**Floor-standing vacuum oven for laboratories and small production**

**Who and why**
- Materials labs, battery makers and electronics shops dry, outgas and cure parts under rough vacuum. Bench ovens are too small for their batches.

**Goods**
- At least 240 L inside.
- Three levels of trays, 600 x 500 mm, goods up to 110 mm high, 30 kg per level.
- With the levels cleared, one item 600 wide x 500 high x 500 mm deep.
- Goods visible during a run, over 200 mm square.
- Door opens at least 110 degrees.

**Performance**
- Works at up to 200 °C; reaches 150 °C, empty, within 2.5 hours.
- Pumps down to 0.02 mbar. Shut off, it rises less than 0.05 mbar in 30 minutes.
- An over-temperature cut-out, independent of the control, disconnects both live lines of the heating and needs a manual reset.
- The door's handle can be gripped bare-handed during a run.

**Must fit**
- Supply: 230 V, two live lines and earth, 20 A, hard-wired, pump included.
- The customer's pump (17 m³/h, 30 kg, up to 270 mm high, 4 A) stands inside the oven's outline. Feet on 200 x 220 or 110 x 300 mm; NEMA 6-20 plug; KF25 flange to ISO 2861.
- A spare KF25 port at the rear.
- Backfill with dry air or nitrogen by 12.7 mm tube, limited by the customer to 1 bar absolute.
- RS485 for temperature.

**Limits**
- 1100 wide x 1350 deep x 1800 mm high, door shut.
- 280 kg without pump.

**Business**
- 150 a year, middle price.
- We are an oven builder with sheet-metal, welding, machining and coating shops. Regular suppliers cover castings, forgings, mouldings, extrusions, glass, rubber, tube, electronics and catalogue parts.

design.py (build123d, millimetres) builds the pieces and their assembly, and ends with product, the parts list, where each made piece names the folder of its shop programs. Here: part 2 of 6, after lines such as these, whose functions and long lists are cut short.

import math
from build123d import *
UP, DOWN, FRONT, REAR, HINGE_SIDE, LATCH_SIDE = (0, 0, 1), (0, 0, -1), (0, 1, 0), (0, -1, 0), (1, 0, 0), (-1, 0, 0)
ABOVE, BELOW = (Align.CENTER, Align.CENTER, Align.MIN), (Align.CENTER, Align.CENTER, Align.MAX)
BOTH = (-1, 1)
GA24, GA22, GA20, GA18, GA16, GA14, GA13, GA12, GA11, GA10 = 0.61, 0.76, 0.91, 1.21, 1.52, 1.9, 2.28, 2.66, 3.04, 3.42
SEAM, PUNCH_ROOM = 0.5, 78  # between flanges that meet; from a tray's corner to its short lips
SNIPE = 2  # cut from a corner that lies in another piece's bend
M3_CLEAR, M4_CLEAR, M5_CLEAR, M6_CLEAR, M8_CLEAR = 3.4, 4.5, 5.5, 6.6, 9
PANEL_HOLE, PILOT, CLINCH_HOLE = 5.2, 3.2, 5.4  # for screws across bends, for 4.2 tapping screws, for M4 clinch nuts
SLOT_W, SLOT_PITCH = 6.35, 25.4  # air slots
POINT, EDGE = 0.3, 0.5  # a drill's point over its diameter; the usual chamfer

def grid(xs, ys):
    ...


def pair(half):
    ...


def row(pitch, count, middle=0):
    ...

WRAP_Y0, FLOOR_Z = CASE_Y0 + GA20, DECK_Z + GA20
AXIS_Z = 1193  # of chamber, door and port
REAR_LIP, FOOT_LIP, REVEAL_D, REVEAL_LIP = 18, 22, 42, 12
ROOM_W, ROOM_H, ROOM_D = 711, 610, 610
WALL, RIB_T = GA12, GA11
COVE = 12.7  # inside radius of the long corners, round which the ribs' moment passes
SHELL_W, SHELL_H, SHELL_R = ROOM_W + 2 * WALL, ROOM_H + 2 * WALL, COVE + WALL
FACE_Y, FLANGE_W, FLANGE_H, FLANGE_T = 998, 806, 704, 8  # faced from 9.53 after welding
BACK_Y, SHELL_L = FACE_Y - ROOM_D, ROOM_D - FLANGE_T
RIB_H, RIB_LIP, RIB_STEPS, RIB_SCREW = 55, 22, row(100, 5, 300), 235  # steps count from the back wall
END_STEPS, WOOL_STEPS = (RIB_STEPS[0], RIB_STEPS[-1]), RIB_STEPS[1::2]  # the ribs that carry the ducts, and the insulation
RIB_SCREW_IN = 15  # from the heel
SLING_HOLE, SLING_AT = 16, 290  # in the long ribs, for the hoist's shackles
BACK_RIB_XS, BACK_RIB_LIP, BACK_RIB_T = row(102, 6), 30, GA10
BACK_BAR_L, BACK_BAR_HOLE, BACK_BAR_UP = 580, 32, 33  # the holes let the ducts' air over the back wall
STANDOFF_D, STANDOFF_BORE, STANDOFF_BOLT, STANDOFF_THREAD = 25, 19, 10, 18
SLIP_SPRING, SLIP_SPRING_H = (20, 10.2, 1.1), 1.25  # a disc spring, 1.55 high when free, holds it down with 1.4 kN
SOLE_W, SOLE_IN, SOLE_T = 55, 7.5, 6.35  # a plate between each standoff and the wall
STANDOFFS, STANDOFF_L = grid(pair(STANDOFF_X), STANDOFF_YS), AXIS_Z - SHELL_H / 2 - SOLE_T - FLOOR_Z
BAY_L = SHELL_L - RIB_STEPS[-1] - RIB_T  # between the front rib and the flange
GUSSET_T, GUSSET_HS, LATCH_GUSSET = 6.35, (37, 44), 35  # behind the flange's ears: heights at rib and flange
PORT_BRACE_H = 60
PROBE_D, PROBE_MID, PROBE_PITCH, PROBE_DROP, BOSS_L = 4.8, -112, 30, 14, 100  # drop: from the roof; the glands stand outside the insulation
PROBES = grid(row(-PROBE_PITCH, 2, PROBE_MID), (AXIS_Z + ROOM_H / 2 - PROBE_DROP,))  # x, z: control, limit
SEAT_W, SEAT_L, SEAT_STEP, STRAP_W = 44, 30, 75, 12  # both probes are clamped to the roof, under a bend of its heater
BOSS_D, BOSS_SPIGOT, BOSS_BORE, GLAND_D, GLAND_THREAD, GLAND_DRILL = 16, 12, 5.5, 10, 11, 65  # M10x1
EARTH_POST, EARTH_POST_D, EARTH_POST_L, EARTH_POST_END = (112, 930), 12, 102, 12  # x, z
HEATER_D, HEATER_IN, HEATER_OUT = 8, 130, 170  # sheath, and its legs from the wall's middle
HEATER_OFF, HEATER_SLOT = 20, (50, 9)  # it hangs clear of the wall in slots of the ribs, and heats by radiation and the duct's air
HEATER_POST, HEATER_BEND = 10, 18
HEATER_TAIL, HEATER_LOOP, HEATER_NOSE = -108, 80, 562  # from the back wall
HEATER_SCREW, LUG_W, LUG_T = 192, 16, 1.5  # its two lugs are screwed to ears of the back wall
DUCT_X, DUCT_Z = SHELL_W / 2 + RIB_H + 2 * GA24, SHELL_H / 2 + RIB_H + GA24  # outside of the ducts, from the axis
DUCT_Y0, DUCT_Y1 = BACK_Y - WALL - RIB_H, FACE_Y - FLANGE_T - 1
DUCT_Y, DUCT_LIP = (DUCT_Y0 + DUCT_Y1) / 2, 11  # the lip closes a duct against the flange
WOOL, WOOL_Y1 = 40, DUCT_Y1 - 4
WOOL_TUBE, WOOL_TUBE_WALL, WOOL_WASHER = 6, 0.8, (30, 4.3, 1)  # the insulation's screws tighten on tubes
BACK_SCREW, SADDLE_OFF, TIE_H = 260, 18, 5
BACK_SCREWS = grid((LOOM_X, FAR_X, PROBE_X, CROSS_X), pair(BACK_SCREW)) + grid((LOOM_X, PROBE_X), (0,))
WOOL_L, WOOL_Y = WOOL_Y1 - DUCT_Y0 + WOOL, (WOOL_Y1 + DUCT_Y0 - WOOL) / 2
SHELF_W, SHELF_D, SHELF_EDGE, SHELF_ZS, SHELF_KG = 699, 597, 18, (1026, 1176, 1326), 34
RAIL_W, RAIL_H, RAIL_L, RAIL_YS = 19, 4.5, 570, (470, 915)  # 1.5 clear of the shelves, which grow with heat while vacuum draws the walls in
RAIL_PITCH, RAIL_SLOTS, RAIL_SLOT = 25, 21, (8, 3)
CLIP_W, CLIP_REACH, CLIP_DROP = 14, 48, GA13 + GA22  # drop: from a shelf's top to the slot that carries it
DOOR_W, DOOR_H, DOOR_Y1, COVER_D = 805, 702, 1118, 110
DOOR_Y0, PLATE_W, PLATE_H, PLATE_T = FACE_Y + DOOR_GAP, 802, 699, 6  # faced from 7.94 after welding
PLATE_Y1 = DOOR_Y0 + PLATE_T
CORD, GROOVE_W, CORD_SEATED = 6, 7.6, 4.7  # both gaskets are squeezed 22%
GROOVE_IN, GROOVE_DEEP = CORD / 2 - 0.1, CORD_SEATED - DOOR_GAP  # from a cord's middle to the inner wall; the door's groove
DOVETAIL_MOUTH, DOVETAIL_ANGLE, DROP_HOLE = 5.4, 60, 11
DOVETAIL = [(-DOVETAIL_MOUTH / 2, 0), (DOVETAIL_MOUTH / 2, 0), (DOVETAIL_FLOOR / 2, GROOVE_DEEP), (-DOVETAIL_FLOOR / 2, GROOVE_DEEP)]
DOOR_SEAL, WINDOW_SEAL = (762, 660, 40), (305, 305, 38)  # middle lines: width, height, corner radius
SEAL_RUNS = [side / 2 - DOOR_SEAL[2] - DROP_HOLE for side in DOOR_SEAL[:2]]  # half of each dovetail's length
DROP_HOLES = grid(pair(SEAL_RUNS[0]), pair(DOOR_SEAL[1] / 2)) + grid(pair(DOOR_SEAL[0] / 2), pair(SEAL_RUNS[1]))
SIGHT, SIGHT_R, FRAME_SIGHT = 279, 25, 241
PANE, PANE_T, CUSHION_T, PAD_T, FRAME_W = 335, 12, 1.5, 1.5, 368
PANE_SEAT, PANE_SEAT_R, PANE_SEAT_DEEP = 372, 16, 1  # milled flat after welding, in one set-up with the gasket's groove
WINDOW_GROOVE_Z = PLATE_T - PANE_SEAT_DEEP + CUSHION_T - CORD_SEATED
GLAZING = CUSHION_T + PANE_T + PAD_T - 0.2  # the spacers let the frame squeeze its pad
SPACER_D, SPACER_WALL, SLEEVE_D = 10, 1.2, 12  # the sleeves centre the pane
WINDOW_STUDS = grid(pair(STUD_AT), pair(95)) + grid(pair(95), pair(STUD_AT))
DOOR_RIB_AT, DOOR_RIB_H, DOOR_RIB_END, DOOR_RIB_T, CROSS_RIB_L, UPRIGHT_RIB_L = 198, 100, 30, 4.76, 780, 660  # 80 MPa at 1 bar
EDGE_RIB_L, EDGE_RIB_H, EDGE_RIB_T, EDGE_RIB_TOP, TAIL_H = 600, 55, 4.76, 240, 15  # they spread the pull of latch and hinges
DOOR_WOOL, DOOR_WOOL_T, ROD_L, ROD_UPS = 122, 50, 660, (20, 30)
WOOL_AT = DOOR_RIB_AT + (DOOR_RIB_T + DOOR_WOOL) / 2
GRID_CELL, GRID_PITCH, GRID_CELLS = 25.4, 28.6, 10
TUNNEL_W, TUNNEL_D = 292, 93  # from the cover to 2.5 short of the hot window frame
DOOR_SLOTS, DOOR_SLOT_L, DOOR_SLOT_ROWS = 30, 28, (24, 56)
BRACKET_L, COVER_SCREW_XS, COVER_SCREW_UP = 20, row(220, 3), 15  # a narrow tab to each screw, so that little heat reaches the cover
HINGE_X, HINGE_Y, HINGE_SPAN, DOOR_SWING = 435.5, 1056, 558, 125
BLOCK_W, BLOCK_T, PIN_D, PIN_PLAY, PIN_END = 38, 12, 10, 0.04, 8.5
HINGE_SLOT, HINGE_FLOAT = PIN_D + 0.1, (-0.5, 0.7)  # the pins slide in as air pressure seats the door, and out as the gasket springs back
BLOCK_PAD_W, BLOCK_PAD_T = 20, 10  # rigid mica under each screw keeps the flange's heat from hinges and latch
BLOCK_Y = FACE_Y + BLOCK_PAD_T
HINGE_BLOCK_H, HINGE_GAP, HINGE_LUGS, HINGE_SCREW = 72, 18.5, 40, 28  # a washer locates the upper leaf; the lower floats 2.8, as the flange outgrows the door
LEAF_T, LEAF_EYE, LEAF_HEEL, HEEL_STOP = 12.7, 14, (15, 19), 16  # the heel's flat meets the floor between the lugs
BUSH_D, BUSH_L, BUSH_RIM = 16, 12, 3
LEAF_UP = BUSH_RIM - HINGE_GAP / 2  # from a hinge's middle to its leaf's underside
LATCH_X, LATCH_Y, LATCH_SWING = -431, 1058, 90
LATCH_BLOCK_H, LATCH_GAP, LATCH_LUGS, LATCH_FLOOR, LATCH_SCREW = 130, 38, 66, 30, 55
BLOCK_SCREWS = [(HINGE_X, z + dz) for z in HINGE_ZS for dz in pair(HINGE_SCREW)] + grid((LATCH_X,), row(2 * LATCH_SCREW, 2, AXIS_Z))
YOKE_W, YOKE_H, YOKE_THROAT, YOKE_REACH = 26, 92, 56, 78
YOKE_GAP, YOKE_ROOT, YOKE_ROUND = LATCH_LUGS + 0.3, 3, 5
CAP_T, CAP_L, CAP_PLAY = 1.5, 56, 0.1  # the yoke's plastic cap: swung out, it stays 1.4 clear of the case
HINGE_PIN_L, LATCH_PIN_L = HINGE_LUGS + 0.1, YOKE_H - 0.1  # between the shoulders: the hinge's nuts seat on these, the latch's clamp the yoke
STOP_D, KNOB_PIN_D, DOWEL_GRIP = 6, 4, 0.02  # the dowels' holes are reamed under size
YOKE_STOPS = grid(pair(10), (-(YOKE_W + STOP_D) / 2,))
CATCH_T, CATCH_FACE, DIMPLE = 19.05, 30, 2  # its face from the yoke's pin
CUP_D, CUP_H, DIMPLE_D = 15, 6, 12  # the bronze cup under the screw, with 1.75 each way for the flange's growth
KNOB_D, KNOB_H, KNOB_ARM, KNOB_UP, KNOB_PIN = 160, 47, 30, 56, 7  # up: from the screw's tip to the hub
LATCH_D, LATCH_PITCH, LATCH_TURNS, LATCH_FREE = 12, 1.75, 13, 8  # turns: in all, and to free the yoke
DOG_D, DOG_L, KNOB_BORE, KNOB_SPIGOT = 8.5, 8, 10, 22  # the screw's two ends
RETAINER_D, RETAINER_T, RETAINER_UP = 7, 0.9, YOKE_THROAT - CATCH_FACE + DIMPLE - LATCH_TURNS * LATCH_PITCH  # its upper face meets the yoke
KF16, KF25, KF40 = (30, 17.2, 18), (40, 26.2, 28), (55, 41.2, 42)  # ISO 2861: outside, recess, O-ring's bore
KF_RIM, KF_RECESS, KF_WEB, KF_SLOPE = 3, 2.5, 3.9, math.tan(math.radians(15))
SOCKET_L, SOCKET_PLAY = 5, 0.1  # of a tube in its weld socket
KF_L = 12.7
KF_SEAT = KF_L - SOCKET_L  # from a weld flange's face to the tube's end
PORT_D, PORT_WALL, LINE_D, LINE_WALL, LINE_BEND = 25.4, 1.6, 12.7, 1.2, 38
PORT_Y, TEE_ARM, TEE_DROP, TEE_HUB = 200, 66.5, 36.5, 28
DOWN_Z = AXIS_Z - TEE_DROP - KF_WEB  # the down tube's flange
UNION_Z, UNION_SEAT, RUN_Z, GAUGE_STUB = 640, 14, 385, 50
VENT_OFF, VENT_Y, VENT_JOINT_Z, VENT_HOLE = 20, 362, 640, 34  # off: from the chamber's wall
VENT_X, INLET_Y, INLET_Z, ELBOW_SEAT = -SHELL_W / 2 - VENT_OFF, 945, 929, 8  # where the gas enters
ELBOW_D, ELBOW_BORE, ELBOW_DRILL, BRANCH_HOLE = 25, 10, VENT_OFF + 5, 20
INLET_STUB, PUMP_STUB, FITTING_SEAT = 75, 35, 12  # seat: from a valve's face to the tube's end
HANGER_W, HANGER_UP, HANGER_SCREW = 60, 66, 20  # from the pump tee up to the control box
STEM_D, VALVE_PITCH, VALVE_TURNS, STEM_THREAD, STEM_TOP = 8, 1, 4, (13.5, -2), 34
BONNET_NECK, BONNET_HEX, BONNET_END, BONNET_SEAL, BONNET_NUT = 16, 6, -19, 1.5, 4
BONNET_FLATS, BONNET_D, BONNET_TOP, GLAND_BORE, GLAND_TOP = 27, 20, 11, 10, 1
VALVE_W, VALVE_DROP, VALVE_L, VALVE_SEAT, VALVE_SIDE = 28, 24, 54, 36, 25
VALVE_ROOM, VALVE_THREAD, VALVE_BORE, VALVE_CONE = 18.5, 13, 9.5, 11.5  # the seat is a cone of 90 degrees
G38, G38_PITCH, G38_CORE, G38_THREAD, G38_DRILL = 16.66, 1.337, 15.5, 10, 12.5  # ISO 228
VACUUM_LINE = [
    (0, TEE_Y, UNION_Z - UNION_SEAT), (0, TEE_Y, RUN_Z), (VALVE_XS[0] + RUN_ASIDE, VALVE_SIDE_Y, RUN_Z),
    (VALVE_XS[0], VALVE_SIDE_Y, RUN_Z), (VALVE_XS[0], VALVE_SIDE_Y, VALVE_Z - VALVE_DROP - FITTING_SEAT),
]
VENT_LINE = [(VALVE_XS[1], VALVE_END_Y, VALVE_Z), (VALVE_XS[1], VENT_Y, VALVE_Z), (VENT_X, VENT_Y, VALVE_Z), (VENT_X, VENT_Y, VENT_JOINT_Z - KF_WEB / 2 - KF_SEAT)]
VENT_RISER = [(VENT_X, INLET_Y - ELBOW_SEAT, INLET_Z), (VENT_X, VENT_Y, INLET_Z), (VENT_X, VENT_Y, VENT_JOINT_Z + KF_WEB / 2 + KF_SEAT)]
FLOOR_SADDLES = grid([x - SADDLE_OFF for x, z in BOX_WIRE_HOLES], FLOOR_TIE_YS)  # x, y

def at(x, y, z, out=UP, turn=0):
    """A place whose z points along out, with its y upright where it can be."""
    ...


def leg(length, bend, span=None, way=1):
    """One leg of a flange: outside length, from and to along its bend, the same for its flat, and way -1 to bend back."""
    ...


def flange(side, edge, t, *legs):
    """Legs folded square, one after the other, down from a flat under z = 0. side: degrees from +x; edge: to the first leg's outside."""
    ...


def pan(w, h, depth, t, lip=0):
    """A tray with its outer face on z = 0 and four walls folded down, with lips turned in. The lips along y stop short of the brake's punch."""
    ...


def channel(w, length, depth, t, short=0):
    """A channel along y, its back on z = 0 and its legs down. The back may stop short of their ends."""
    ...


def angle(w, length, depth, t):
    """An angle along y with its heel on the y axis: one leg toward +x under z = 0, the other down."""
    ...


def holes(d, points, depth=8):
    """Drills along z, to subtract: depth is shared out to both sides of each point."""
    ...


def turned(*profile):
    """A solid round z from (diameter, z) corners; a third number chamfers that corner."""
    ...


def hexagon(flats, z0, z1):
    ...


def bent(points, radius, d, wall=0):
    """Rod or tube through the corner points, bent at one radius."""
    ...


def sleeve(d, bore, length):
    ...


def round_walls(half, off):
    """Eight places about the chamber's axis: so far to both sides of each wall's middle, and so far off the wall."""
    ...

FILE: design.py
def make_chamber_back():
    """Eight tapped ears take the heaters' lugs."""
    roots = round_walls(HEATER_SCREW, 0)
    with BuildPart() as back:
        with BuildSketch():
            RectangleRounded(SHELL_W, SHELL_H, SHELL_R)
            for places, turn in ((roots[:4], 90), (roots[4:], 0)):
                with Locations(*places):
                    SlotCenterToCenter(2 * HEATER_OFF, LUG_W, rotation=turn)
            with Locations(*round_walls(HEATER_SCREW, HEATER_OFF)):
                Circle(2, mode=Mode.SUBTRACT)
            Circle(PORT_D / 2 + 0.1, mode=Mode.SUBTRACT)
            with Locations(*[(x, z - AXIS_Z) for x, z in PROBES]):
                Circle(BOSS_SPIGOT / 2 + 0.1, mode=Mode.SUBTRACT)
        extrude(amount=WALL)
    return back.part


def make_chamber_flange():
    """The milled sealing face is on z = 0. Ears carry the hinges (at -x) and the latch."""
    with BuildPart() as frame:
        with BuildSketch() as outline:
            Rectangle(FLANGE_W, FLANGE_H)
            with Locations(*grid((15 - HINGE_X,), pair(HINGE_SPAN / 2))):
                Rectangle(BLOCK_W + 32, HINGE_BLOCK_H + 16)
            with Locations((-15 - LATCH_X, 0)):
                Rectangle(BLOCK_W + 36, LATCH_BLOCK_H + 30)
            fillet(outline.vertices(), 8)
            RectangleRounded(ROOM_W, ROOM_H, COVE, mode=Mode.SUBTRACT)
            with Locations(*[(-x, z - AXIS_Z) for x, z in BLOCK_SCREWS]):
                Circle(4, mode=Mode.SUBTRACT)
        extrude(amount=-FLANGE_T)
    return frame.part


def ring_rib(span, lip_past, hole, hole_at):
    """An angle whose toe follows a wall half way round each corner, slotted for the heater. Web and lip are welded to the next wall's, so four make a closed frame."""
    cut = RIB_H - 2 * RIB_T
    with BuildPart() as rib:
        add(angle(RIB_LIP, span + 2 * cut, RIB_H + COVE, RIB_T))
        with Locations((RIB_LIP / 2 + RIB_T, 0)):
            Box(RIB_LIP - 2 * RIB_T, span + 2 * lip_past, RIB_T, align=BELOW)
        with BuildSketch(Plane.YZ):
            with Locations((0, -RIB_H - span / 2)):
                RectangleRounded(span, span, SHELL_R)
            for end in BOTH:
                with Locations((end * (span / 2 + cut), -RIB_H - COVE)):
                    RegularPolygon(cut + COVE, 4)  # mitre
                with Locations((end * (HEATER_IN + HEATER_OUT) / 2, HEATER_OFF - RIB_H)):
                    SlotOverall(*HEATER_SLOT)
                with Locations((end * hole_at, VENT_OFF - RIB_H)):
                    Circle(hole / 2)
        extrude(amount=RIB_T, mode=Mode.SUBTRACT)
        add(holes(4, grid((RIB_SCREW_IN,), pair(RIB_SCREW))), mode=Mode.SUBTRACT)
    return rib.part


def make_long_rib():
    return ring_rib(SHELL_W, RIB_H - 1, SLING_HOLE, SLING_AT)


def make_side_rib():
    return ring_rib(SHELL_H, RIB_H - RIB_T, LINE_D + 1.3, AXIS_Z - INLET_Z)


def make_back_rib():
    with BuildPart() as rib:
        add(angle(BACK_RIB_LIP, ROOM_H, RIB_H, BACK_RIB_T))
        add(holes(4, grid((RIB_SCREW_IN,), row(BACK_SCREW, 3))), mode=Mode.SUBTRACT)
    return rib.part


def make_back_bar():
    """Stands in line with roof or floor, across the ends of the back ribs, and spreads their load along the wall's edge."""
    with BuildPart() as bar:
        with BuildSketch(Plane.XZ):
            Rectangle(BACK_BAR_L, RIB_H, align=(Align.CENTER, Align.MIN))
            with Locations(*[((a + b) / 2, BACK_BAR_UP) for a, b in zip(BACK_RIB_XS, BACK_RIB_XS[1:])]):
                Circle(BACK_BAR_HOLE / 2, mode=Mode.SUBTRACT)
        extrude(amount=WALL / 2, both=True)
    return bar.part


def make_port_brace():
    """Between the two middle ribs, it holds the port tube against a push on the tee."""
    with BuildPart() as brace:
        Box(BACK_RIB_XS[3] - BACK_RIB_XS[2], PORT_BRACE_H, RIB_T, align=BELOW)
        add(holes(PORT_D + 0.2, [(0, 0)]), mode=Mode.SUBTRACT)
    return brace.part


def make_flange_gusset():
    """Leads the pull of a hinge or the latch from the flange back to the front rib."""
    with BuildPart() as gusset:
        with BuildSketch(Plane.XZ):
            Polygon((-BAY_L / 2, 0), (BAY_L / 2, 0), (BAY_L / 2, GUSSET_HS[1]), (-BAY_L / 2, GUSSET_HS[0]), align=None)
        extrude(amount=GUSSET_T / 2, both=True)
        chamfer(gusset.edges().filter_by(Axis.Y).group_by(Axis.Z)[0], 2 * SNIPE)  # clear of the welds
    return gusset.part


def make_standoff_sole():
    with BuildPart() as sole:
        with BuildSketch():
            RectangleRounded(SOLE_W, BAY_L, 4)
        extrude(amount=SOLE_T)
    return sole.part


def make_standoff_spring():
    outside, bore, t = SLIP_SPRING
    return turned((outside, 0), (outside, t), (bore, SLIP_SPRING_H), (bore, SLIP_SPRING_H - t))


def make_standoff():
    """Drilled out above its thread, so that little heat runs down it."""
    cone = STANDOFF_THREAD + POINT * (STANDOFF_BORE - STANDOFF_BOLT)
    inside = [(STANDOFF_BORE, STANDOFF_L), (STANDOFF_BORE, cone), (STANDOFF_BOLT, STANDOFF_THREAD), (STANDOFF_BOLT, 0, EDGE)]
    return turned((STANDOFF_D, 0, EDGE), (STANDOFF_D, STANDOFF_L), *inside)


def make_probe_boss():
    """Its spigot is welded from inside the chamber; a copper ring seals on its end."""
    core, thread, floor = GLAND_D - 1, BOSS_L - GLAND_THREAD, BOSS_L - GLAND_DRILL
    inside = [(GLAND_D, BOSS_L), (GLAND_D, thread), (core, thread), (core, floor), (BOSS_BORE, floor - POINT * (core - BOSS_BORE)), (BOSS_BORE, -WALL)]
    return turned((BOSS_SPIGOT, -WALL), (BOSS_SPIGOT, 0), (BOSS_D, 0), (BOSS_D, BOSS_L, EDGE), *inside)


def screw_end(d, pitch, shoulder, length):
    """The corners of a threaded end from its shoulder up to the axis, with a relief of two pitches."""
    root, relief = round(d - 1.4 * pitch, 1), shoulder + 2 * pitch
    return [(root, shoulder), (root, relief), (d, relief), (d, shoulder + length, (d - root) / 2), (0, shoulder + length)]


def make_earth_post():
    """Welded to the chamber's back, it brings an M5 stud out through the insulation: the heaters' sheaths are earthed by it."""
    return turned((0, 0), (EARTH_POST_D, 0), (EARTH_POST_D, EARTH_POST_L, EDGE), *screw_end(5, 0.8, EARTH_POST_L, EARTH_POST_END))


def make_thermocouple():
    with BuildPart() as probe:
        add(turned((0, -200), (PROBE_D, -200), (PROBE_D, -9), (GLAND_D, -9), (GLAND_D, 0), (6, 0), (6, 20), (0, 20)))
        add(hexagon(14, 0, 6))
    return probe.part


def make_limit_bulb():
    """The thermostat's bulb, with the gland that turns on its tube and seals it."""
    with BuildPart() as bulb:
        add(turned((0, -210), (PROBE_D, -210), (PROBE_D, -145), (3, -143), (3, -9), (GLAND_D, -9), (GLAND_D, 0), (3, 0), (3, 20), (0, 20)))
        add([hexagon(14, 0, 6), hexagon(10, 6, 14)])
    return bulb.part


def make_probe_seat():
    """Its legs are welded to the heated roof, so that the probes follow the wall under vacuum."""
    with BuildPart() as seat:
        add(channel(SEAT_W, SEAT_L, PROBE_DROP - PROBE_D / 2, GA14))
        add(holes(3, [(0, 0)]), mode=Mode.SUBTRACT)
    return seat.part


def make_probe_strap():
    with BuildPart() as strap:
        with BuildSketch():
            RectangleRounded(SEAT_W, STRAP_W, 3)
            Circle(M3_CLEAR / 2, mode=Mode.SUBTRACT)
        extrude(amount=GA11)
    return strap.part


def make_heater():
    """A sheathed element in four legs over the wall z = 0, with two lugs and two M4 posts on ceramic beads at -x. Its tails behind the chamber are cold ends."""
    half = [(HEATER_TAIL, HEATER_OUT), (HEATER_NOSE, HEATER_OUT), (HEATER_NOSE, HEATER_IN), (HEATER_LOOP, HEATER_IN)]
    with BuildPart() as heater:
        add(bent([(x, y, HEATER_OFF) for x, y in half + [(x, -y) for x, y in half[::-1]]], HEATER_BEND, HEATER_D))
        with BuildSketch(Plane.YZ.offset(-WALL)):
            with Locations(*grid(pair((HEATER_OUT + HEATER_SCREW) / 2), (HEATER_OFF,))):
                SlotCenterToCenter(HEATER_SCREW - HEATER_OUT, LUG_W)
            with Locations(*grid(pair(HEATER_SCREW), (HEATER_OFF,))):
                Circle(PANEL_HOLE / 2, mode=Mode.SUBTRACT)
        extrude(amount=-LUG_T)
        with Locations(*[at(HEATER_TAIL, y, HEATER_OFF, LATCH_SIDE) for y in pair(HEATER_OUT)]):
            Cylinder(3.3, HEATER_POST - 3, align=ABOVE)
            add(hexagon(7, HEATER_POST - 3, HEATER_POST))
            Cylinder(2, HEATER_POST + 8, align=ABOVE)
            add(hexagon(7, HEATER_POST + 2, HEATER_POST + 5))
    return heater.part


def rib_screws(middle, steps=RIB_STEPS):
    """The ribs' tapped holes across and along a wall, from the plane y = middle."""
    return grid(pair(RIB_SCREW), [BACK_Y + step + RIB_SCREW_IN - middle for step in steps])


def duct_sheet(w, laps=()):
    """Covers a wall's ribs, with a lip at its front edge, +y, and laps over its neighbours on the sides given."""
    half, flat = (DUCT_Y1 - DUCT_Y0) / 2, w / 2 - 2 * GA24 * bool(laps)
    with BuildPart() as duct:
        with Locations((0, -GA24)):
            Box(2 * flat, 2 * half - 2 * GA24, GA24, align=BELOW)
        add(flange(90, half, GA24, leg(DUCT_LIP, pair(flat if laps else flat - DUCT_LIP))))
        for side in laps:
            add(flange(90 - 90 * side, w / 2, GA24, leg(20, sorted((-side * half, side * (half - 2 * GA24))))))
        add(holes(PANEL_HOLE, rib_screws(DUCT_Y)), mode=Mode.SUBTRACT)
    return duct.part


def make_top_duct():
    return duct_sheet(2 * DUCT_X, BOTH)


def make_bottom_duct():
    with BuildPart() as duct:
        add(make_top_duct())
        with Locations((0, -DUCT_Y)):
            add([holes(STANDOFF_D + 3, STANDOFFS), holes(VENT_HOLE, [(-VENT_X, VENT_Y)])], mode=Mode.SUBTRACT)
    return duct.part


def make_side_duct():
    return duct_sheet(2 * DUCT_Z - 4)


def wool_board(w, length, thick=WOOL, cuts=()):
    with BuildPart() as board:
        Box(w, length, thick, align=ABOVE)
        for d, points in cuts:
            add(holes(d, points, 3 * thick), mode=Mode.SUBTRACT)
    return board.part


def screw_holes():
    """In a board: for the heads of the duct's screws, and for the spacers on its own."""
    return (10, rib_screws(WOOL_Y, END_STEPS)), (WOOL_TUBE + SEAM, rib_screws(WOOL_Y, WOOL_STEPS))


def make_top_insulation():
    return wool_board(2 * (DUCT_X + WOOL), WOOL_L, cuts=screw_holes())


def make_side_insulation():
    """It lies on the laps of the top and bottom ducts, so its washers dent it."""
    with BuildPart() as board:
        add(wool_board(2 * DUCT_Z, WOOL_L, cuts=screw_holes()))
        add(holes(WOOL_WASHER[0] + 1, [(x, y, WOOL) for x, y in rib_screws(WOOL_Y, WOOL_STEPS)], 2 * GA24), mode=Mode.SUBTRACT)
    return board.part


def make_bottom_insulation():
    cuts = (STANDOFF_D + 1, [(x, y - WOOL_Y) for x, y in STANDOFFS]), (VENT_HOLE, [(VENT_X, VENT_Y - WOOL_Y)]), screw_holes()[0]
    with BuildPart() as board:
        add(wool_board(2 * (DUCT_X + WOOL), WOOL_L, AXIS_Z - DUCT_Z - FLOOR_Z, cuts))
        add(holes(M4_CLEAR, [(x, y - WOOL_Y) for x, y in FLOOR_SADDLES], 18), mode=Mode.SUBTRACT)  # pricked by the saddles' screws
    return board.part


def make_back_insulation():
    tails, bosses = round_walls(HEATER_OUT, HEATER_OFF), [(x, z - AXIS_Z) for x, z in (*PROBES, EARTH_POST)]
    with BuildPart() as board:
        add(wool_board(2 * DUCT_X, 2 * DUCT_Z, WOOL, ((HEATER_D + 2, tails), (WOOL_TUBE + SEAM, BACK_SCREWS), (KF40[0] + 1, [(0, 0)]), (BOSS_D + 2, bosses))))
        with Locations(*bosses[:2]):
            Box(2 * SEAM, DUCT_Z, WOOL, align=(Align.CENTER, Align.MIN, Align.MIN), mode=Mode.SUBTRACT)  # slits, so that it comes off past the probes' leads
    return board.part


def make_insulation_spacer():
    return sleeve(WOOL_TUBE, WOOL_TUBE - 2 * WOOL_TUBE_WALL, WOOL)


def make_tie_saddle():
    with BuildPart() as saddle:
        add(sleeve(*WOOL_WASHER))
        with Locations((SADDLE_OFF, 0)):
            Box(10, 10, TIE_H, align=ABOVE)
            with Locations((0, 0, 1)):
                Box(10, 7, TIE_H - 2, align=ABOVE, mode=Mode.SUBTRACT)
    return saddle.part


def make_shelf_rail():
    with BuildPart() as rail:
        add(channel(RAIL_W, RAIL_L, RAIL_H, GA18))
        with Locations(*grid((0,), row(RAIL_PITCH, RAIL_SLOTS))):
            Box(*RAIL_SLOT, 2 * GA18, mode=Mode.SUBTRACT)
    return rail.part


def make_shelf_clip():
    """A sprung V of strip. The rail's face is z = 0; the upper tab hooks up behind it, and the lower one springs down behind the next slot's edge."""
    mid, hook = GA22 / 2, -GA18 - GA22 / 2 - 0.1
    slope = math.atan2(RAIL_PITCH, CLIP_REACH + GA18)
    nose, way = Vector(0, mid, CLIP_REACH), Vector(0, -math.sin(slope), -math.cos(slope))
    shoulder, tip = (nose + way * (CLIP_REACH - z) / math.cos(slope) for z in (mid * math.sin(slope), SEAM - RAIL_H))
    path = [(0, 9, hook), (0, mid, hook), nose, tip]
    with BuildPart() as clip:
        with BuildLine() as line:
            FilletPolyline(*path, radius=4.5 * GA22)
        with BuildSketch(Plane(path[0], HINGE_SIDE, REAR)):
            Rectangle(CLIP_W, GA22)
        sweep(path=line.wire())
        with BuildSketch(Plane((0, 0, 2.5), HINGE_SIDE, DOWN), Plane(shoulder, HINGE_SIDE, way)):
            with GridLocations(RAIL_SLOT[0] + CLIP_W - 0.4, 0, 2, 1):
                Rectangle(CLIP_W, 20)
        extrude(amount=10, mode=Mode.SUBTRACT)
    return clip.part


def make_shelf():
    """Both edges are folded down; the rear one stops at the rear clips, so that the shelf can't be drawn off them."""
    with BuildPart() as shelf:
        Box(SHELF_W, SHELF_D - 4 * GA13, GA13, align=BELOW)
        add([flange(side, SHELF_D / 2, GA13, leg(SHELF_EDGE, pair(SHELF_W / 2))) for side in (90, 270)])
    return shelf.part


# ---------------------------------------------------------------- Door, hinges and latch


def band(w, h, r, inward, outward, thick):
    """A flat ring that lies so far inside and outside a rounded rectangle."""
    with BuildPart() as ring:
        with BuildSketch():
            RectangleRounded(w + 2 * outward, h + 2 * outward, r + outward)
            RectangleRounded(w - 2 * inward, h - 2 * inward, r - inward, mode=Mode.SUBTRACT)
        extrude(amount=thick)
    return ring.part


def gasket(w, h, r):
    with BuildSketch() as middle:
        RectangleRounded(w, h, r)
    path = middle.wire()
    with BuildPart() as ring:
        with BuildSketch(Plane(path @ 0, z_dir=path % 0)):
            Circle(CORD / 2)
        sweep(path=path)
    return ring.part


def make_door_gasket():
    return gasket(*DOOR_SEAL)


def make_window_gasket():
    return gasket(*WINDOW_SEAL)


def make_door_plate():
    """Its vacuum side is on z = 0. Dovetails hold the door gasket along the sides; it is stretched round the plain corners, and picked out at a drop hole."""
    with BuildPart() as corners:
        add(band(*DOOR_SEAL, GROOVE_IN, GROOVE_W - GROOVE_IN, GROOVE_DEEP))
        Box(2 * SEAL_RUNS[0], PLATE_H, 2 * PLATE_T, mode=Mode.SUBTRACT)
        Box(PLATE_W, 2 * SEAL_RUNS[1], 2 * PLATE_T, mode=Mode.SUBTRACT)
    with BuildPart() as plate:
        with BuildSketch():
            RectangleRounded(PLATE_W, PLATE_H, 6)
            RectangleRounded(SIGHT, SIGHT, SIGHT_R, mode=Mode.SUBTRACT)
        extrude(amount=PLATE_T)
        for plane, across, half in ((Plane.YZ, DOOR_SEAL[1], SEAL_RUNS[0]), (Plane.XZ, DOOR_SEAL[0], SEAL_RUNS[1])):
            with BuildSketch(plane):
                with GridLocations(across, 0, 2, 1):
                    Polygon(*DOVETAIL, align=None)
            extrude(amount=half, both=True, mode=Mode.SUBTRACT)
        add(holes(DROP_HOLE, DROP_HOLES, 2 * GROOVE_DEEP), mode=Mode.SUBTRACT)
        add(corners.part, mode=Mode.SUBTRACT)
        with BuildSketch(Plane.XY.offset(PLATE_T)):
            RectangleRounded(PANE_SEAT, PANE_SEAT, PANE_SEAT_R)
        extrude(amount=-PANE_SEAT_DEEP, mode=Mode.SUBTRACT)
        with Locations((0, 0, WINDOW_GROOVE_Z)):
            add(band(*WINDOW_SEAL, GROOVE_IN, GROOVE_W - GROOVE_IN, CORD_SEATED), mode=Mode.SUBTRACT)
    return plate.part


def door_rib(length, slot_from, rod):
    """A bar on edge, tapered toward its ends and halved where the others cross it."""
    shoulder = DOOR_RIB_AT + 30
    with BuildPart() as rib:
        with BuildSketch(Plane.XZ):
            Polygon((-length / 2, 0), (length / 2, 0), (length / 2, DOOR_RIB_END), (shoulder, DOOR_RIB_H), (-shoulder, DOOR_RIB_H), (-length / 2, DOOR_RIB_END), align=None)
            with Locations(*grid(pair(DOOR_RIB_AT), (slot_from,))):
                Rectangle(DOOR_RIB_T + 0.24, DOOR_RIB_H + 0.2, mode=Mode.SUBTRACT)
            with Locations(*grid(pair(WOOL_AT), (rod,))):
                Circle(2.5, mode=Mode.SUBTRACT)
        extrude(amount=DOOR_RIB_T / 2, both=True)
    return rib.part


def make_door_cross_rib():
    return door_rib(CROSS_RIB_L, DOOR_RIB_H, ROD_UPS[0])


def make_door_upright_rib():
    return door_rib(UPRIGHT_RIB_L, 0, ROD_UPS[1])


def make_door_edge_rib():
    """Across the ends of the cross ribs, over the gasket."""
    end, shoulder = EDGE_RIB_L / 2, EDGE_RIB_TOP / 2
    with BuildPart() as rib:
        with BuildSketch(Plane.XZ):
            Polygon((-end, 0), (end, 0), (end, TAIL_H), (shoulder, EDGE_RIB_H), (-shoulder, EDGE_RIB_H), (-end, TAIL_H), align=None)
        extrude(amount=EDGE_RIB_T / 2, both=True)
    return rib.part


def make_window_pane():
    with BuildPart() as pane:
        with BuildSketch():
            RectangleRounded(PANE, PANE, 10)
        extrude(amount=PANE_T)
    return pane.part


def square_ring(outside, inside, r, thick):
    with BuildPart() as ring:
        with BuildSketch():
            RectangleRounded(outside, outside, 10)
            RectangleRounded(inside, inside, r, mode=Mode.SUBTRACT)
        extrude(amount=thick)
    return ring.part


def make_window_cushion():
    """Keeps the pane off the plate, on the air side of the gasket."""
    return square_ring(PANE, WINDOW_SEAL[0] + 12, WINDOW_SEAL[2] + 6, CUSHION_T)


def make_window_pad():
    return square_ring(PANE, SIGHT, SIGHT_R, PAD_T)


def make_window_frame():
    with BuildPart() as frame:
        add(square_ring(FRAME_W, FRAME_SIGHT, 6, GA10))
        add(holes(M6_CLEAR + 0.4, WINDOW_STUDS), mode=Mode.SUBTRACT)
    return frame.part


def make_window_spacer():
    return sleeve(SPACER_D, SPACER_D - 2 * SPACER_WALL, GLAZING)


def door_board(length, *rods):
    """Bevelled clear of the ribs' welds, and pierced for tie rods: the way of each, and its height."""
    with BuildPart() as board:
        add(wool_board(DOOR_WOOL, length, DOOR_WOOL_T))
        chamfer(board.edges(), 5)
        add(holes(4.1, [at(0, 0, up, way) for way, up in rods], length), mode=Mode.SUBTRACT)
    return board.part


def make_door_side_insulation():
    return door_board(2 * DOOR_RIB_AT - DOOR_RIB_T, (FRONT, ROD_UPS[0]))


def make_door_latch_insulation():
    with BuildPart() as board:
        add(make_door_side_insulation())
        Box(DOOR_WOOL, CATCH_T + 8, TAIL_H + 1, align=ABOVE, mode=Mode.SUBTRACT)  # for the catch's tail
    return board.part


def make_door_corner_insulation():
    return door_board(DOOR_WOOL, (FRONT, ROD_UPS[0]), (HINGE_SIDE, ROD_UPS[1]))


def make_cover_bracket():
    with BuildPart() as bracket:
        add(angle(18, BRACKET_L, COVER_SCREW_UP + 9, GA13))
        add(holes(4, [at(0, 0, -COVER_SCREW_UP, HINGE_SIDE)]), mode=Mode.SUBTRACT)
    return bracket.part


def make_door_cover():
    """Its face is on z = 0, the hinges at -x. The grid guards the pane."""
    with BuildPart() as cover:
        add(pan(DOOR_W, DOOR_H, COVER_D, GA20))
        with GridLocations(GRID_PITCH, GRID_PITCH, GRID_CELLS, GRID_CELLS):
            Box(GRID_CELL, GRID_CELL, 4, mode=Mode.SUBTRACT)
        with Locations(*[(x, 0, -back) for x, back in grid(row(SLOT_PITCH, DOOR_SLOTS), DOOR_SLOT_ROWS)]):
            Box(SLOT_W, DOOR_H, DOOR_SLOT_L, mode=Mode.SUBTRACT)
        add(holes(PANEL_HOLE, [at(x, 0, PLATE_Y1 + COVER_SCREW_UP - DOOR_Y1, FRONT) for x in COVER_SCREW_XS], DOOR_H), mode=Mode.SUBTRACT)
        with Locations(*[(-DOOR_W / 2, y + LEAF_UP + LEAF_T / 2, HINGE_Y + LEAF_EYE + 2 - DOOR_Y1) for y in pair(HINGE_SPAN / 2)]):
            Box(6, LEAF_T + 4, COVER_D, align=BELOW, mode=Mode.SUBTRACT)
        with Locations((DOOR_W / 2, 0, LATCH_Y + CATCH_FACE + 2 - DOOR_Y1)):
            Box(6, CATCH_T + 8, COVER_D, align=BELOW, mode=Mode.SUBTRACT)
    return cover.part


def make_window_reveal():
    """One of four that line the way from the grid to the pane."""
    return angle(REVEAL_LIP, TUNNEL_W - SEAM, TUNNEL_D, GA22)


def lug_block(reach, high, lugs, gap, floor, screw):
    """A foot with two lugs, round the axis of its pin. reach: from the pin to the mica pads; floor: to the metal between the lugs."""
    with BuildPart() as block:
        with BuildSketch():
            Circle(BLOCK_W / 2)
            Rectangle(BLOCK_W, reach, align=(Align.CENTER, Align.MAX))
        extrude(amount=lugs / 2, both=True)
        with Locations((0, BLOCK_T / 2 - reach)):
            Box(BLOCK_W, BLOCK_T, high)
        with Locations((0, reach - floor)):
            Box(BLOCK_W, 2 * reach, gap, mode=Mode.SUBTRACT)
        add(holes(M8_CLEAR, [at(0, -reach, z, FRONT) for z in pair(screw)], 2 * BLOCK_T), mode=Mode.SUBTRACT)
    return block.part


def make_hinge_block():
    """At the slots' outer ends the pin still squeezes the gasket 0.6, enough for the pump to take hold."""
    with BuildPart() as block:
        add(lug_block(HINGE_Y - BLOCK_Y, HINGE_BLOCK_H, HINGE_LUGS, HINGE_GAP, HEEL_STOP, HINGE_SCREW))
        with BuildSketch():
            with Locations((0, sum(HINGE_FLOAT) / 2)):
                SlotCenterToCenter(HINGE_FLOAT[1] - HINGE_FLOAT[0], HINGE_SLOT, rotation=90)
        extrude(amount=HINGE_LUGS / 2, both=True, mode=Mode.SUBTRACT)
    return block.part


def make_latch_block():
    with BuildPart() as block:
        add(lug_block(LATCH_Y - BLOCK_Y, LATCH_BLOCK_H, LATCH_LUGS, LATCH_GAP, LATCH_FLOOR, LATCH_SCREW))
        Cylinder(PIN_D / 2, LATCH_LUGS, mode=Mode.SUBTRACT)
        add(holes(STOP_D - DOWEL_GRIP, [(x, y, LATCH_LUGS / 2) for x, y in YOKE_STOPS], LATCH_LUGS - LATCH_GAP), mode=Mode.SUBTRACT)
    return block.part


def make_block_pad():
    with BuildPart() as pad:
        with BuildSketch():
            RectangleRounded(BLOCK_W, BLOCK_PAD_W, 2)
            Circle(M8_CLEAR / 2, mode=Mode.SUBTRACT)
        extrude(amount=BLOCK_PAD_T)
    return pad.part


def make_hinge_leaf():
    """Round its pin's axis; the foot is welded to the door plate and its edge rib."""
    foot, rib = PLATE_Y1 - HINGE_Y, CROSS_RIB_L / 2 - HINGE_X
    heel = [Vector(x, -HEEL_STOP).rotate(Axis.Z, DOOR_SWING) for x in LEAF_HEEL]
    with BuildPart() as leaf:
        with BuildSketch():
            Polygon((rib - 64, foot), (rib, foot), (rib, -LEAF_EYE), (0, -LEAF_EYE), (12, 6), *heel, (-8, LEAF_EYE), (rib - 14, LEAF_EYE), (rib - 64, foot + 5), align=None)
            Circle(LEAF_EYE)
            Circle(BUSH_D / 2, mode=Mode.SUBTRACT)
        extrude(amount=LEAF_T)
    return leaf.part


def make_hinge_bush():
    return turned((PIN_D, -BUSH_RIM), (22, -BUSH_RIM), (22, 0), (BUSH_D + 0.03, 0), (BUSH_D + 0.03, BUSH_L, EDGE), (PIN_D, BUSH_L))


def pivot_pin(length):
    """A ground pin with an M8 end for a dome nut on both sides."""
    with BuildPart() as pin:
        add(turned((0, 0), (PIN_D - PIN_PLAY, 0), (PIN_D - PIN_PLAY, length / 2, 0.3), *screw_end(8, 1.25, length / 2, PIN_END)))
        mirror(about=Plane.XY)
    return pin.part


def make_hinge_pin():
    return pivot_pin(HINGE_PIN_L)


def make_latch_pin():
    return pivot_pin(LATCH_PIN_L)


def make_latch_yoke():
    """Round its pin's axis. The square corner of its tail and its flank meet the two stop dowels."""
    with BuildPart() as yoke:
        with BuildSketch():
            Circle(YOKE_W / 2)
            Rectangle(YOKE_W, YOKE_REACH, align=(Align.CENTER, Align.MIN))
            Rectangle(YOKE_W / 2, YOKE_W / 2, align=(Align.MIN, Align.MAX))
            Circle(PIN_D / 2, mode=Mode.SUBTRACT)
        extrude(amount=YOKE_H / 2, both=True)
        fillet(yoke.edges().filter_by(Axis.X).group_by(Axis.Y)[-1], YOKE_ROUND)
        with BuildSketch(Plane.YZ):
            RectangleRounded(2 * YOKE_THROAT, YOKE_GAP, YOKE_ROOT)
        extrude(amount=YOKE_W, both=True, mode=Mode.SUBTRACT)
        add(holes(LATCH_D, [at(0, YOKE_REACH, 0, FRONT)], YOKE_REACH), mode=Mode.SUBTRACT)
    return yoke.part


def make_latch_cap():
    """About the yoke's pin. It keeps fingers behind the knob off the yoke's warm end and arms, and leaves the throat open."""
    w, h, from_end = YOKE_W + 2 * CAP_PLAY, YOKE_H + 2 * CAP_PLAY, (Align.CENTER, Align.MAX, Align.CENTER)
    with BuildPart() as cap:
        with Locations((0, YOKE_REACH + CAP_T, 0)):
            Box(w + 2 * CAP_T, CAP_L + CAP_T, h + 2 * CAP_T, align=from_end)
        chamfer(cap.edges(), EDGE)
        with Locations((0, YOKE_REACH, 0)):
            Box(w, 2 * CAP_L, h, align=from_end, mode=Mode.SUBTRACT)
        Box(2 * YOKE_W, 2 * YOKE_THROAT, YOKE_GAP, mode=Mode.SUBTRACT)
        add(holes(LATCH_D + 1, [at(0, YOKE_REACH, 0, FRONT)], YOKE_REACH), mode=Mode.SUBTRACT)
    return cap.part


def make_latch_catch():
    """About the yoke's pin. A lever from the upright rib over the edge rib and out through the cover's side, with a seat for the thrust cup."""
    foot, rib, tail = PLATE_Y1 - LATCH_Y, -CROSS_RIB_L / 2 - LATCH_X, -DOOR_RIB_AT - DOOR_RIB_T / 2 - LATCH_X
    back = [(tail, foot), (tail, foot + TAIL_H), (rib + 60, foot + TAIL_H), (rib + 16, CATCH_FACE), (-10, CATCH_FACE), (-13, CATCH_FACE - 3)]
    over = foot + EDGE_RIB_H + SEAM / 2
    with BuildPart() as catch:
        with BuildSketch():
            Polygon(*back, (-13, 9), (rib - 22, 9), (rib - 6, over), (rib, over), (rib, foot), align=None)
        extrude(amount=CATCH_T / 2, both=True)
        add(holes(CUP_D, [at(0, CATCH_FACE, 0, FRONT)], 2 * CUP_H), mode=Mode.SUBTRACT)
    return catch.part


def make_thrust_cup():
    """Pressed into the catch. The screw's tip turns in its dimple, which keeps the yoke from slipping off."""
    d = CUP_D + 0.04
    return turned((0, -CUP_H), (d, -CUP_H, EDGE), (d, 0), (DIMPLE_D, 0, EDGE), (DIMPLE_D, -DIMPLE), (0, -DIMPLE))


def make_latch_screw():
    """Its dog point is on z = 0, grooved for the clip that keeps it in the yoke."""
    low, spigot, top = RETAINER_UP - RETAINER_T - 0.05, KNOB_BORE - 0.03, KNOB_UP + KNOB_SPIGOT
    dog = [(0, 0), (DOG_D, 0, EDGE), (DOG_D, low), (RETAINER_D, low), (RETAINER_D, RETAINER_UP), (DOG_D, RETAINER_UP), (DOG_D, DOG_L)]
    with BuildPart() as screw:
        add(turned(*dog, (LATCH_D, DOG_L, 1.2), (LATCH_D, KNOB_UP), (spigot, KNOB_UP), (spigot, top, EDGE), (0, top)))
        add(holes(KNOB_PIN_D - DOWEL_GRIP, [at(0, 0, KNOB_UP + KNOB_PIN, FRONT)], LATCH_D), mode=Mode.SUBTRACT)
    return screw.part


def make_screw_retainer():
    with BuildPart() as clip:
        with BuildSketch():
            Circle(RETAINER_D)
            Circle(RETAINER_D / 2, mode=Mode.SUBTRACT)
            Rectangle(RETAINER_D, 0.85 * RETAINER_D, align=(Align.MIN, Align.CENTER), mode=Mode.SUBTRACT)
        extrude(amount=RETAINER_T)
    return clip.part


def make_latch_knob():
    """A domed hand knob with three arms, its hub's face on z = 0."""
    with BuildPart() as knob:
        with BuildSketch(Plane.XZ) as section:
            Polygon((0, 0), (12, 0), (12, 11), (26, 17), (KNOB_D / 2, 18), (KNOB_D / 2, KNOB_H - 10), (28, KNOB_H), (0, KNOB_H), align=None)
            fillet(section.vertices().filter_by_position(Axis.X, 20, KNOB_D), 9)
        revolve(axis=Axis.Z)
        with BuildSketch() as arms:
            with PolarLocations((KNOB_D - KNOB_ARM - 2) / 4, 3, 180):
                SlotCenterToCenter((KNOB_D - KNOB_ARM - 2) / 2, KNOB_ARM)
            fillet(arms.vertices().sort_by_distance((0, 0, 0))[:3], 60)
        extrude(amount=KNOB_H + 1, mode=Mode.INTERSECT)
        Cylinder(KNOB_BORE / 2, KNOB_SPIGOT + 2, align=ABOVE, mode=Mode.SUBTRACT)
        add(holes(KNOB_PIN_D, [at(0, 0, KNOB_PIN, FRONT)], 40), mode=Mode.SUBTRACT)
    return knob.part

# ---------------------------------------------------------------- Plumbing and valves


def kf_face(size, hub):
    """The corners of a KF flange from its recess round to its hub; the face is on z = 0 and looks up."""
    d, recess = size[:2]
    neck = max(hub, d - 12)
    back = -KF_RIM - KF_SLOPE * (d - neck) / 2
    return [(recess, -KF_RECESS), (recess, 0), (d, 0), (d, -KF_RIM), (neck, back)] + [(hub, back)] * (hub < neck)


def weld_flange(size, hub, tube, wall):
    bore = round(tube - 2 * wall, 1)
    return turned((bore, -KF_RECESS), *kf_face(size, hub), (hub, -KF_L), (tube + SOCKET_PLAY, -KF_L, 0.3), (tube + SOCKET_PLAY, -KF_SEAT), (bore, -KF_SEAT))


def make_kf40_flange():
    return weld_flange(KF40, 30, PORT_D, PORT_WALL)


def make_kf25_tee_flange():
    return weld_flange(KF25, TEE_HUB, PORT_D, PORT_WALL)


def make_kf25_line_flange():
    return weld_flange(KF25, 17, LINE_D, LINE_WALL)


def make_kf16_flange():
    return weld_flange(KF16, 18, LINE_D, LINE_WALL)


def make_port_tube():
    return sleeve(PORT_D, PORT_D - 2 * PORT_WALL, BACK_Y - PORT_Y - KF_SEAT)


def make_tee_run():
    with BuildPart() as tube:
        Cylinder(PORT_D / 2, 2 * (TEE_ARM - KF_SEAT))
        Cylinder(PORT_D / 2 - PORT_WALL, 2 * TEE_ARM, mode=Mode.SUBTRACT)
        add(holes(BRANCH_HOLE, [at(0, -PORT_D / 2, 0, FRONT)], PORT_D), mode=Mode.SUBTRACT)
    return tube.part


def make_tee_branch():
    """Coped to the run, whose axis is the y axis."""
    with BuildPart() as tube:
        with Locations((0, 0, KF_SEAT - TEE_DROP)):
            add(sleeve(PORT_D, PORT_D - 2 * PORT_WALL, TEE_DROP - KF_SEAT - 4))
        add(holes(PORT_D, [at(0, 0, 0, FRONT)], 2 * PORT_D), mode=Mode.SUBTRACT)
    return tube.part


def make_tee_hanger():
    """Welded on the pump tee's run, about whose axis it is drawn; it takes the pull of the pump's hose off the valve's fitting."""
    half, top = HANGER_W / 2, HANGER_UP + 10
    with BuildPart() as hanger:
        with BuildSketch() as outline:
            Polygon((-PORT_D / 2 - 6, 0), (PORT_D / 2 + 6, 0), (half, half), (half, top), (-half, top), (-half, half), align=None)
            fillet(outline.vertices(), 3)
            Circle(PORT_D / 2 + 0.1, mode=Mode.SUBTRACT)
            with Locations(*grid(pair(HANGER_SCREW), (HANGER_UP,))):
                SlotCenterToCenter(3, PANEL_HOLE, rotation=90, mode=Mode.SUBTRACT)
        extrude(amount=GA14)
    return hanger.part


def line_stub(length):
    return sleeve(LINE_D, LINE_D - 2 * LINE_WALL, length)


def make_down_tube():
    return line_stub(DOWN_Z - KF_SEAT - UNION_Z - UNION_SEAT)


def make_gauge_stub():
    return line_stub(GAUGE_STUB)


def make_inlet_stub():
    return line_stub(INLET_STUB)  # takes a fitting for 12.7 tube


def make_pump_stub():
    """Its end on z = 0 goes into the valve's fitting; the pump tee is welded into its socket."""
    bore, socket, back, mouth = LINE_D - 2 * LINE_WALL, PORT_D + SOCKET_PLAY, PUMP_STUB - SOCKET_L, PUMP_STUB + SOCKET_L
    return turned((LINE_D, 0, 0.3), (LINE_D, back), (TEE_HUB, back, 2), (TEE_HUB, mouth), (socket, mouth, 0.3), (socket, PUMP_STUB), (bore, PUMP_STUB), (bore, 0))


def bent_line(corners):
    return bent([Vector(corner) - Vector(corners[0]) for corner in corners], LINE_BEND, LINE_D, LINE_WALL)


def make_vacuum_line():
    """From the union tee down, forward past the pump tee, across and up into the vacuum valve."""
    return bent_line(VACUUM_LINE)


def make_vent_line():
    """From the vent valve back, across the cabinet and up to the riser."""
    return bent_line(VENT_LINE)


def make_vent_riser():
    """From the elbow back through the ribs, where the gas is warmed, and down into the cabinet."""
    return bent_line(VENT_RISER)


def make_vent_elbow():
    """A boss that stands on the chamber's wall, with a socket for the riser toward +x."""
    outside = [(LINE_D, -WALL), (LINE_D, 0), (ELBOW_D, 0), (ELBOW_D, VENT_OFF + 11, 1), (0, VENT_OFF + 11)]
    with BuildPart() as elbow:
        add(turned(*outside, (0, ELBOW_DRILL + POINT * ELBOW_BORE), (ELBOW_BORE, ELBOW_DRILL), (ELBOW_BORE, -WALL)))
        with Locations(at(0, 0, VENT_OFF, HINGE_SIDE)):
            Cylinder(VALVE_BORE / 2, ELBOW_D, align=ABOVE, mode=Mode.SUBTRACT)
            with Locations((0, 0, ELBOW_SEAT)):
                Cylinder((LINE_D + SOCKET_PLAY) / 2, ELBOW_D, align=ABOVE, mode=Mode.SUBTRACT)
    return elbow.part


def make_kf_blank():
    return turned((0, -KF_RECESS), *kf_face(KF25, 28), (28, -5.1), (0, -5.1))


def make_kf_ring(size):
    lip, seat = size[1] - 0.2, size[2]
    half = [(seat, KF_WEB / 2), (lip, KF_WEB / 2), (lip, 4), (2 * lip - seat, 4)]
    return turned(*half, *[(d, -z) for d, z in half[::-1]])


def make_kf_seal(size):
    with BuildPart() as seal:
        with BuildSketch(Plane.XZ):
            with Locations((size[2] / 2 + 2.8, 0)):
                RectangleRounded(5.6, KF_WEB, 0.4 * KF_WEB)  # a cord of 5, squeezed between the faces
        revolve(axis=Axis.Z)
    return seal.part


def make_kf_clamp(size):
    """One of two jaws with a V groove: the link that hinges them is at -x, the fork for the swing bolt at +x."""
    rim, outside = size[0] / 2, size[0] / 2 + 7.5
    groove = [(2 * r, KF_WEB / 2 + KF_RIM + 0.02 + KF_SLOPE * (rim - r)) for r in (rim - 5, rim + 2)]
    with BuildPart() as jaw:
        with BuildSketch():
            Circle(outside)
            split(bisect_by=Plane.ZX.offset(1.5))
            with Locations((2 - outside, 5.5)):
                SlotOverall(22, 10)
            with Locations((outside, 7.5)):
                RectangleRounded(22, 9, 2)
            Circle(rim - 4, mode=Mode.SUBTRACT)
        extrude(amount=8, both=True)
        add(turned(*groove, *[(d, -z) for d, z in groove[::-1]]), mode=Mode.SUBTRACT)
        with Locations((outside + 10.3, 0)):
            Box(20, 30, 5.4, mode=Mode.SUBTRACT)
        with Locations((-outside - 4, 2)):
            Box(8, 4, 5)
        add([holes(4, [(-outside - 4, 5.5)], 17), holes(3, [(outside + 3, 7.5, z) for z in pair(8)], 1)])  # rivets
    return jaw.part


def make_kf_bolt(size):
    """Swing bolt with its wing nut."""
    with BuildPart() as bolt:
        with Locations((size[0] / 2 + 10.5, 0)):
            with Locations(at(0, 0, 0, FRONT)):
                add(turned((0, -14), (8, -14), (8, -12), (5, -12), (5, 12), (11, 12), (11, 13), (9.5, 13), (8, 24), (5, 24), (5, 30), (0, 30)))
        with BuildSketch(Plane((size[0] / 2 + 10.5, 0, 0))) as wings:
            Polygon((3, 15), (9.5, 22), (14.5, 38), (7, 40), (3, 24), align=None)
            fillet(wings.vertices().sort_by(Axis.Y)[-2:], 2.5)
            mirror(about=Plane.YZ)
        extrude(amount=1.2, both=True)
    return bolt.part


def ferrule_end(seat):
    """Body and nut of a fitting for 12.7 tube, which bottoms at z = seat."""
    with BuildPart() as end:
        Cylinder(9, seat + 8, align=ABOVE)
        add(hexagon(22, seat + 5, seat + 22))
        with Locations((0, 0, seat)):
            Cylinder(LINE_D / 2, 22, align=ABOVE, mode=Mode.SUBTRACT)
    return end.part


def make_tube_connector():
    with BuildPart() as fitting:
        add([ferrule_end(FITTING_SEAT), hexagon(22, 0, 7)])
        Cylinder(G38 / 2, 8, align=BELOW)
        Cylinder(5.2, 4 * FITTING_SEAT, mode=Mode.SUBTRACT)
    return fitting.part


def make_union_tee():
    with BuildPart() as fitting:
        Box(20, 20, 20)
        with Locations(*[at(0, 0, 0, out) for out in (UP, DOWN, FRONT)]):
            add(ferrule_end(UNION_SEAT))
        add([holes(10.4, [(0, 0)], 3 * UNION_SEAT), holes(10, [at(0, UNION_SEAT, 0, FRONT)], 2 * UNION_SEAT)], mode=Mode.SUBTRACT)
    return fitting.part


def make_gauge_port():
    return turned((16, -KF_RECESS), *kf_face(KF16, 20), (20, -28), (0, -28), (0, -26), (16, -26))


def make_gauge_head():
    with BuildPart() as head:
        with BuildSketch(Plane.XY.offset(-28)):
            RectangleRounded(33, 33, 4)
        extrude(amount=-51)
        with Locations((0, 0, -79)):
            Cylinder(4, 6, align=BELOW)  # M8 socket
    return head.part


def make_valve_body():
    """An angle valve: the bonnet's face is on z = 0, one G3/8 port behind the seat and one toward -y."""
    seat = [(VALVE_ROOM, -VALVE_SEAT), (VALVE_CONE, -VALVE_SEAT), (0, -VALVE_SEAT - VALVE_CONE / 2)]
    room = [(0, 0), (BONNET_D, 0), (BONNET_D, -VALVE_THREAD), (VALVE_ROOM, -VALVE_THREAD), *seat]
    port = [(0, 0), (G38, 0), (G38, G38_THREAD), (G38_CORE, G38_THREAD), (G38_CORE, G38_DRILL), (VALVE_BORE, G38_DRILL), (VALVE_BORE, VALVE_DROP), (0, VALVE_DROP)]
    with BuildPart() as body:
        with Locations((0, (VALVE_W / 2 - VALVE_DROP) / 2)):
            Box(VALVE_W, VALVE_W / 2 + VALVE_DROP, VALVE_L, align=BELOW)
        add(turned(*room), mode=Mode.SUBTRACT)
        for place in (at(0, 0, -VALVE_L), at(0, -VALVE_DROP, -VALVE_SIDE, FRONT)):
            with Locations(place):
                add(turned(*port), mode=Mode.SUBTRACT)
    return body.part


def make_valve_bonnet():
    """Its neck passes through the fascia and is tapped for the stem; the stem's O-ring runs in the bore below."""
    shoulder, corners = -GA18 - BONNET_HEX, BONNET_FLATS + 5
    neck = [(BONNET_NECK, BONNET_TOP, 0.7), (BONNET_NECK, 1.6 - GA18), (BONNET_NECK - 1.4, 1.6 - GA18), (BONNET_NECK - 1.4, -GA18)]
    plug = [(BONNET_D - 2, shoulder), (BONNET_D - 2, shoulder - 2.5), (BONNET_D, shoulder - 2.5), (BONNET_D, BONNET_END, 1)]
    inside = [(GLAND_BORE + 1, BONNET_END), (GLAND_BORE, BONNET_END + 1.2), (GLAND_BORE, GLAND_TOP), (STEM_D, GLAND_TOP), (STEM_D, BONNET_TOP)]
    with BuildPart() as bonnet:
        add(turned(*neck, (corners, -GA18, 2), (corners, shoulder, 2), *plug, *inside))
        add(hexagon(BONNET_FLATS, BONNET_END, BONNET_TOP), mode=Mode.INTERSECT)
    return bonnet.part
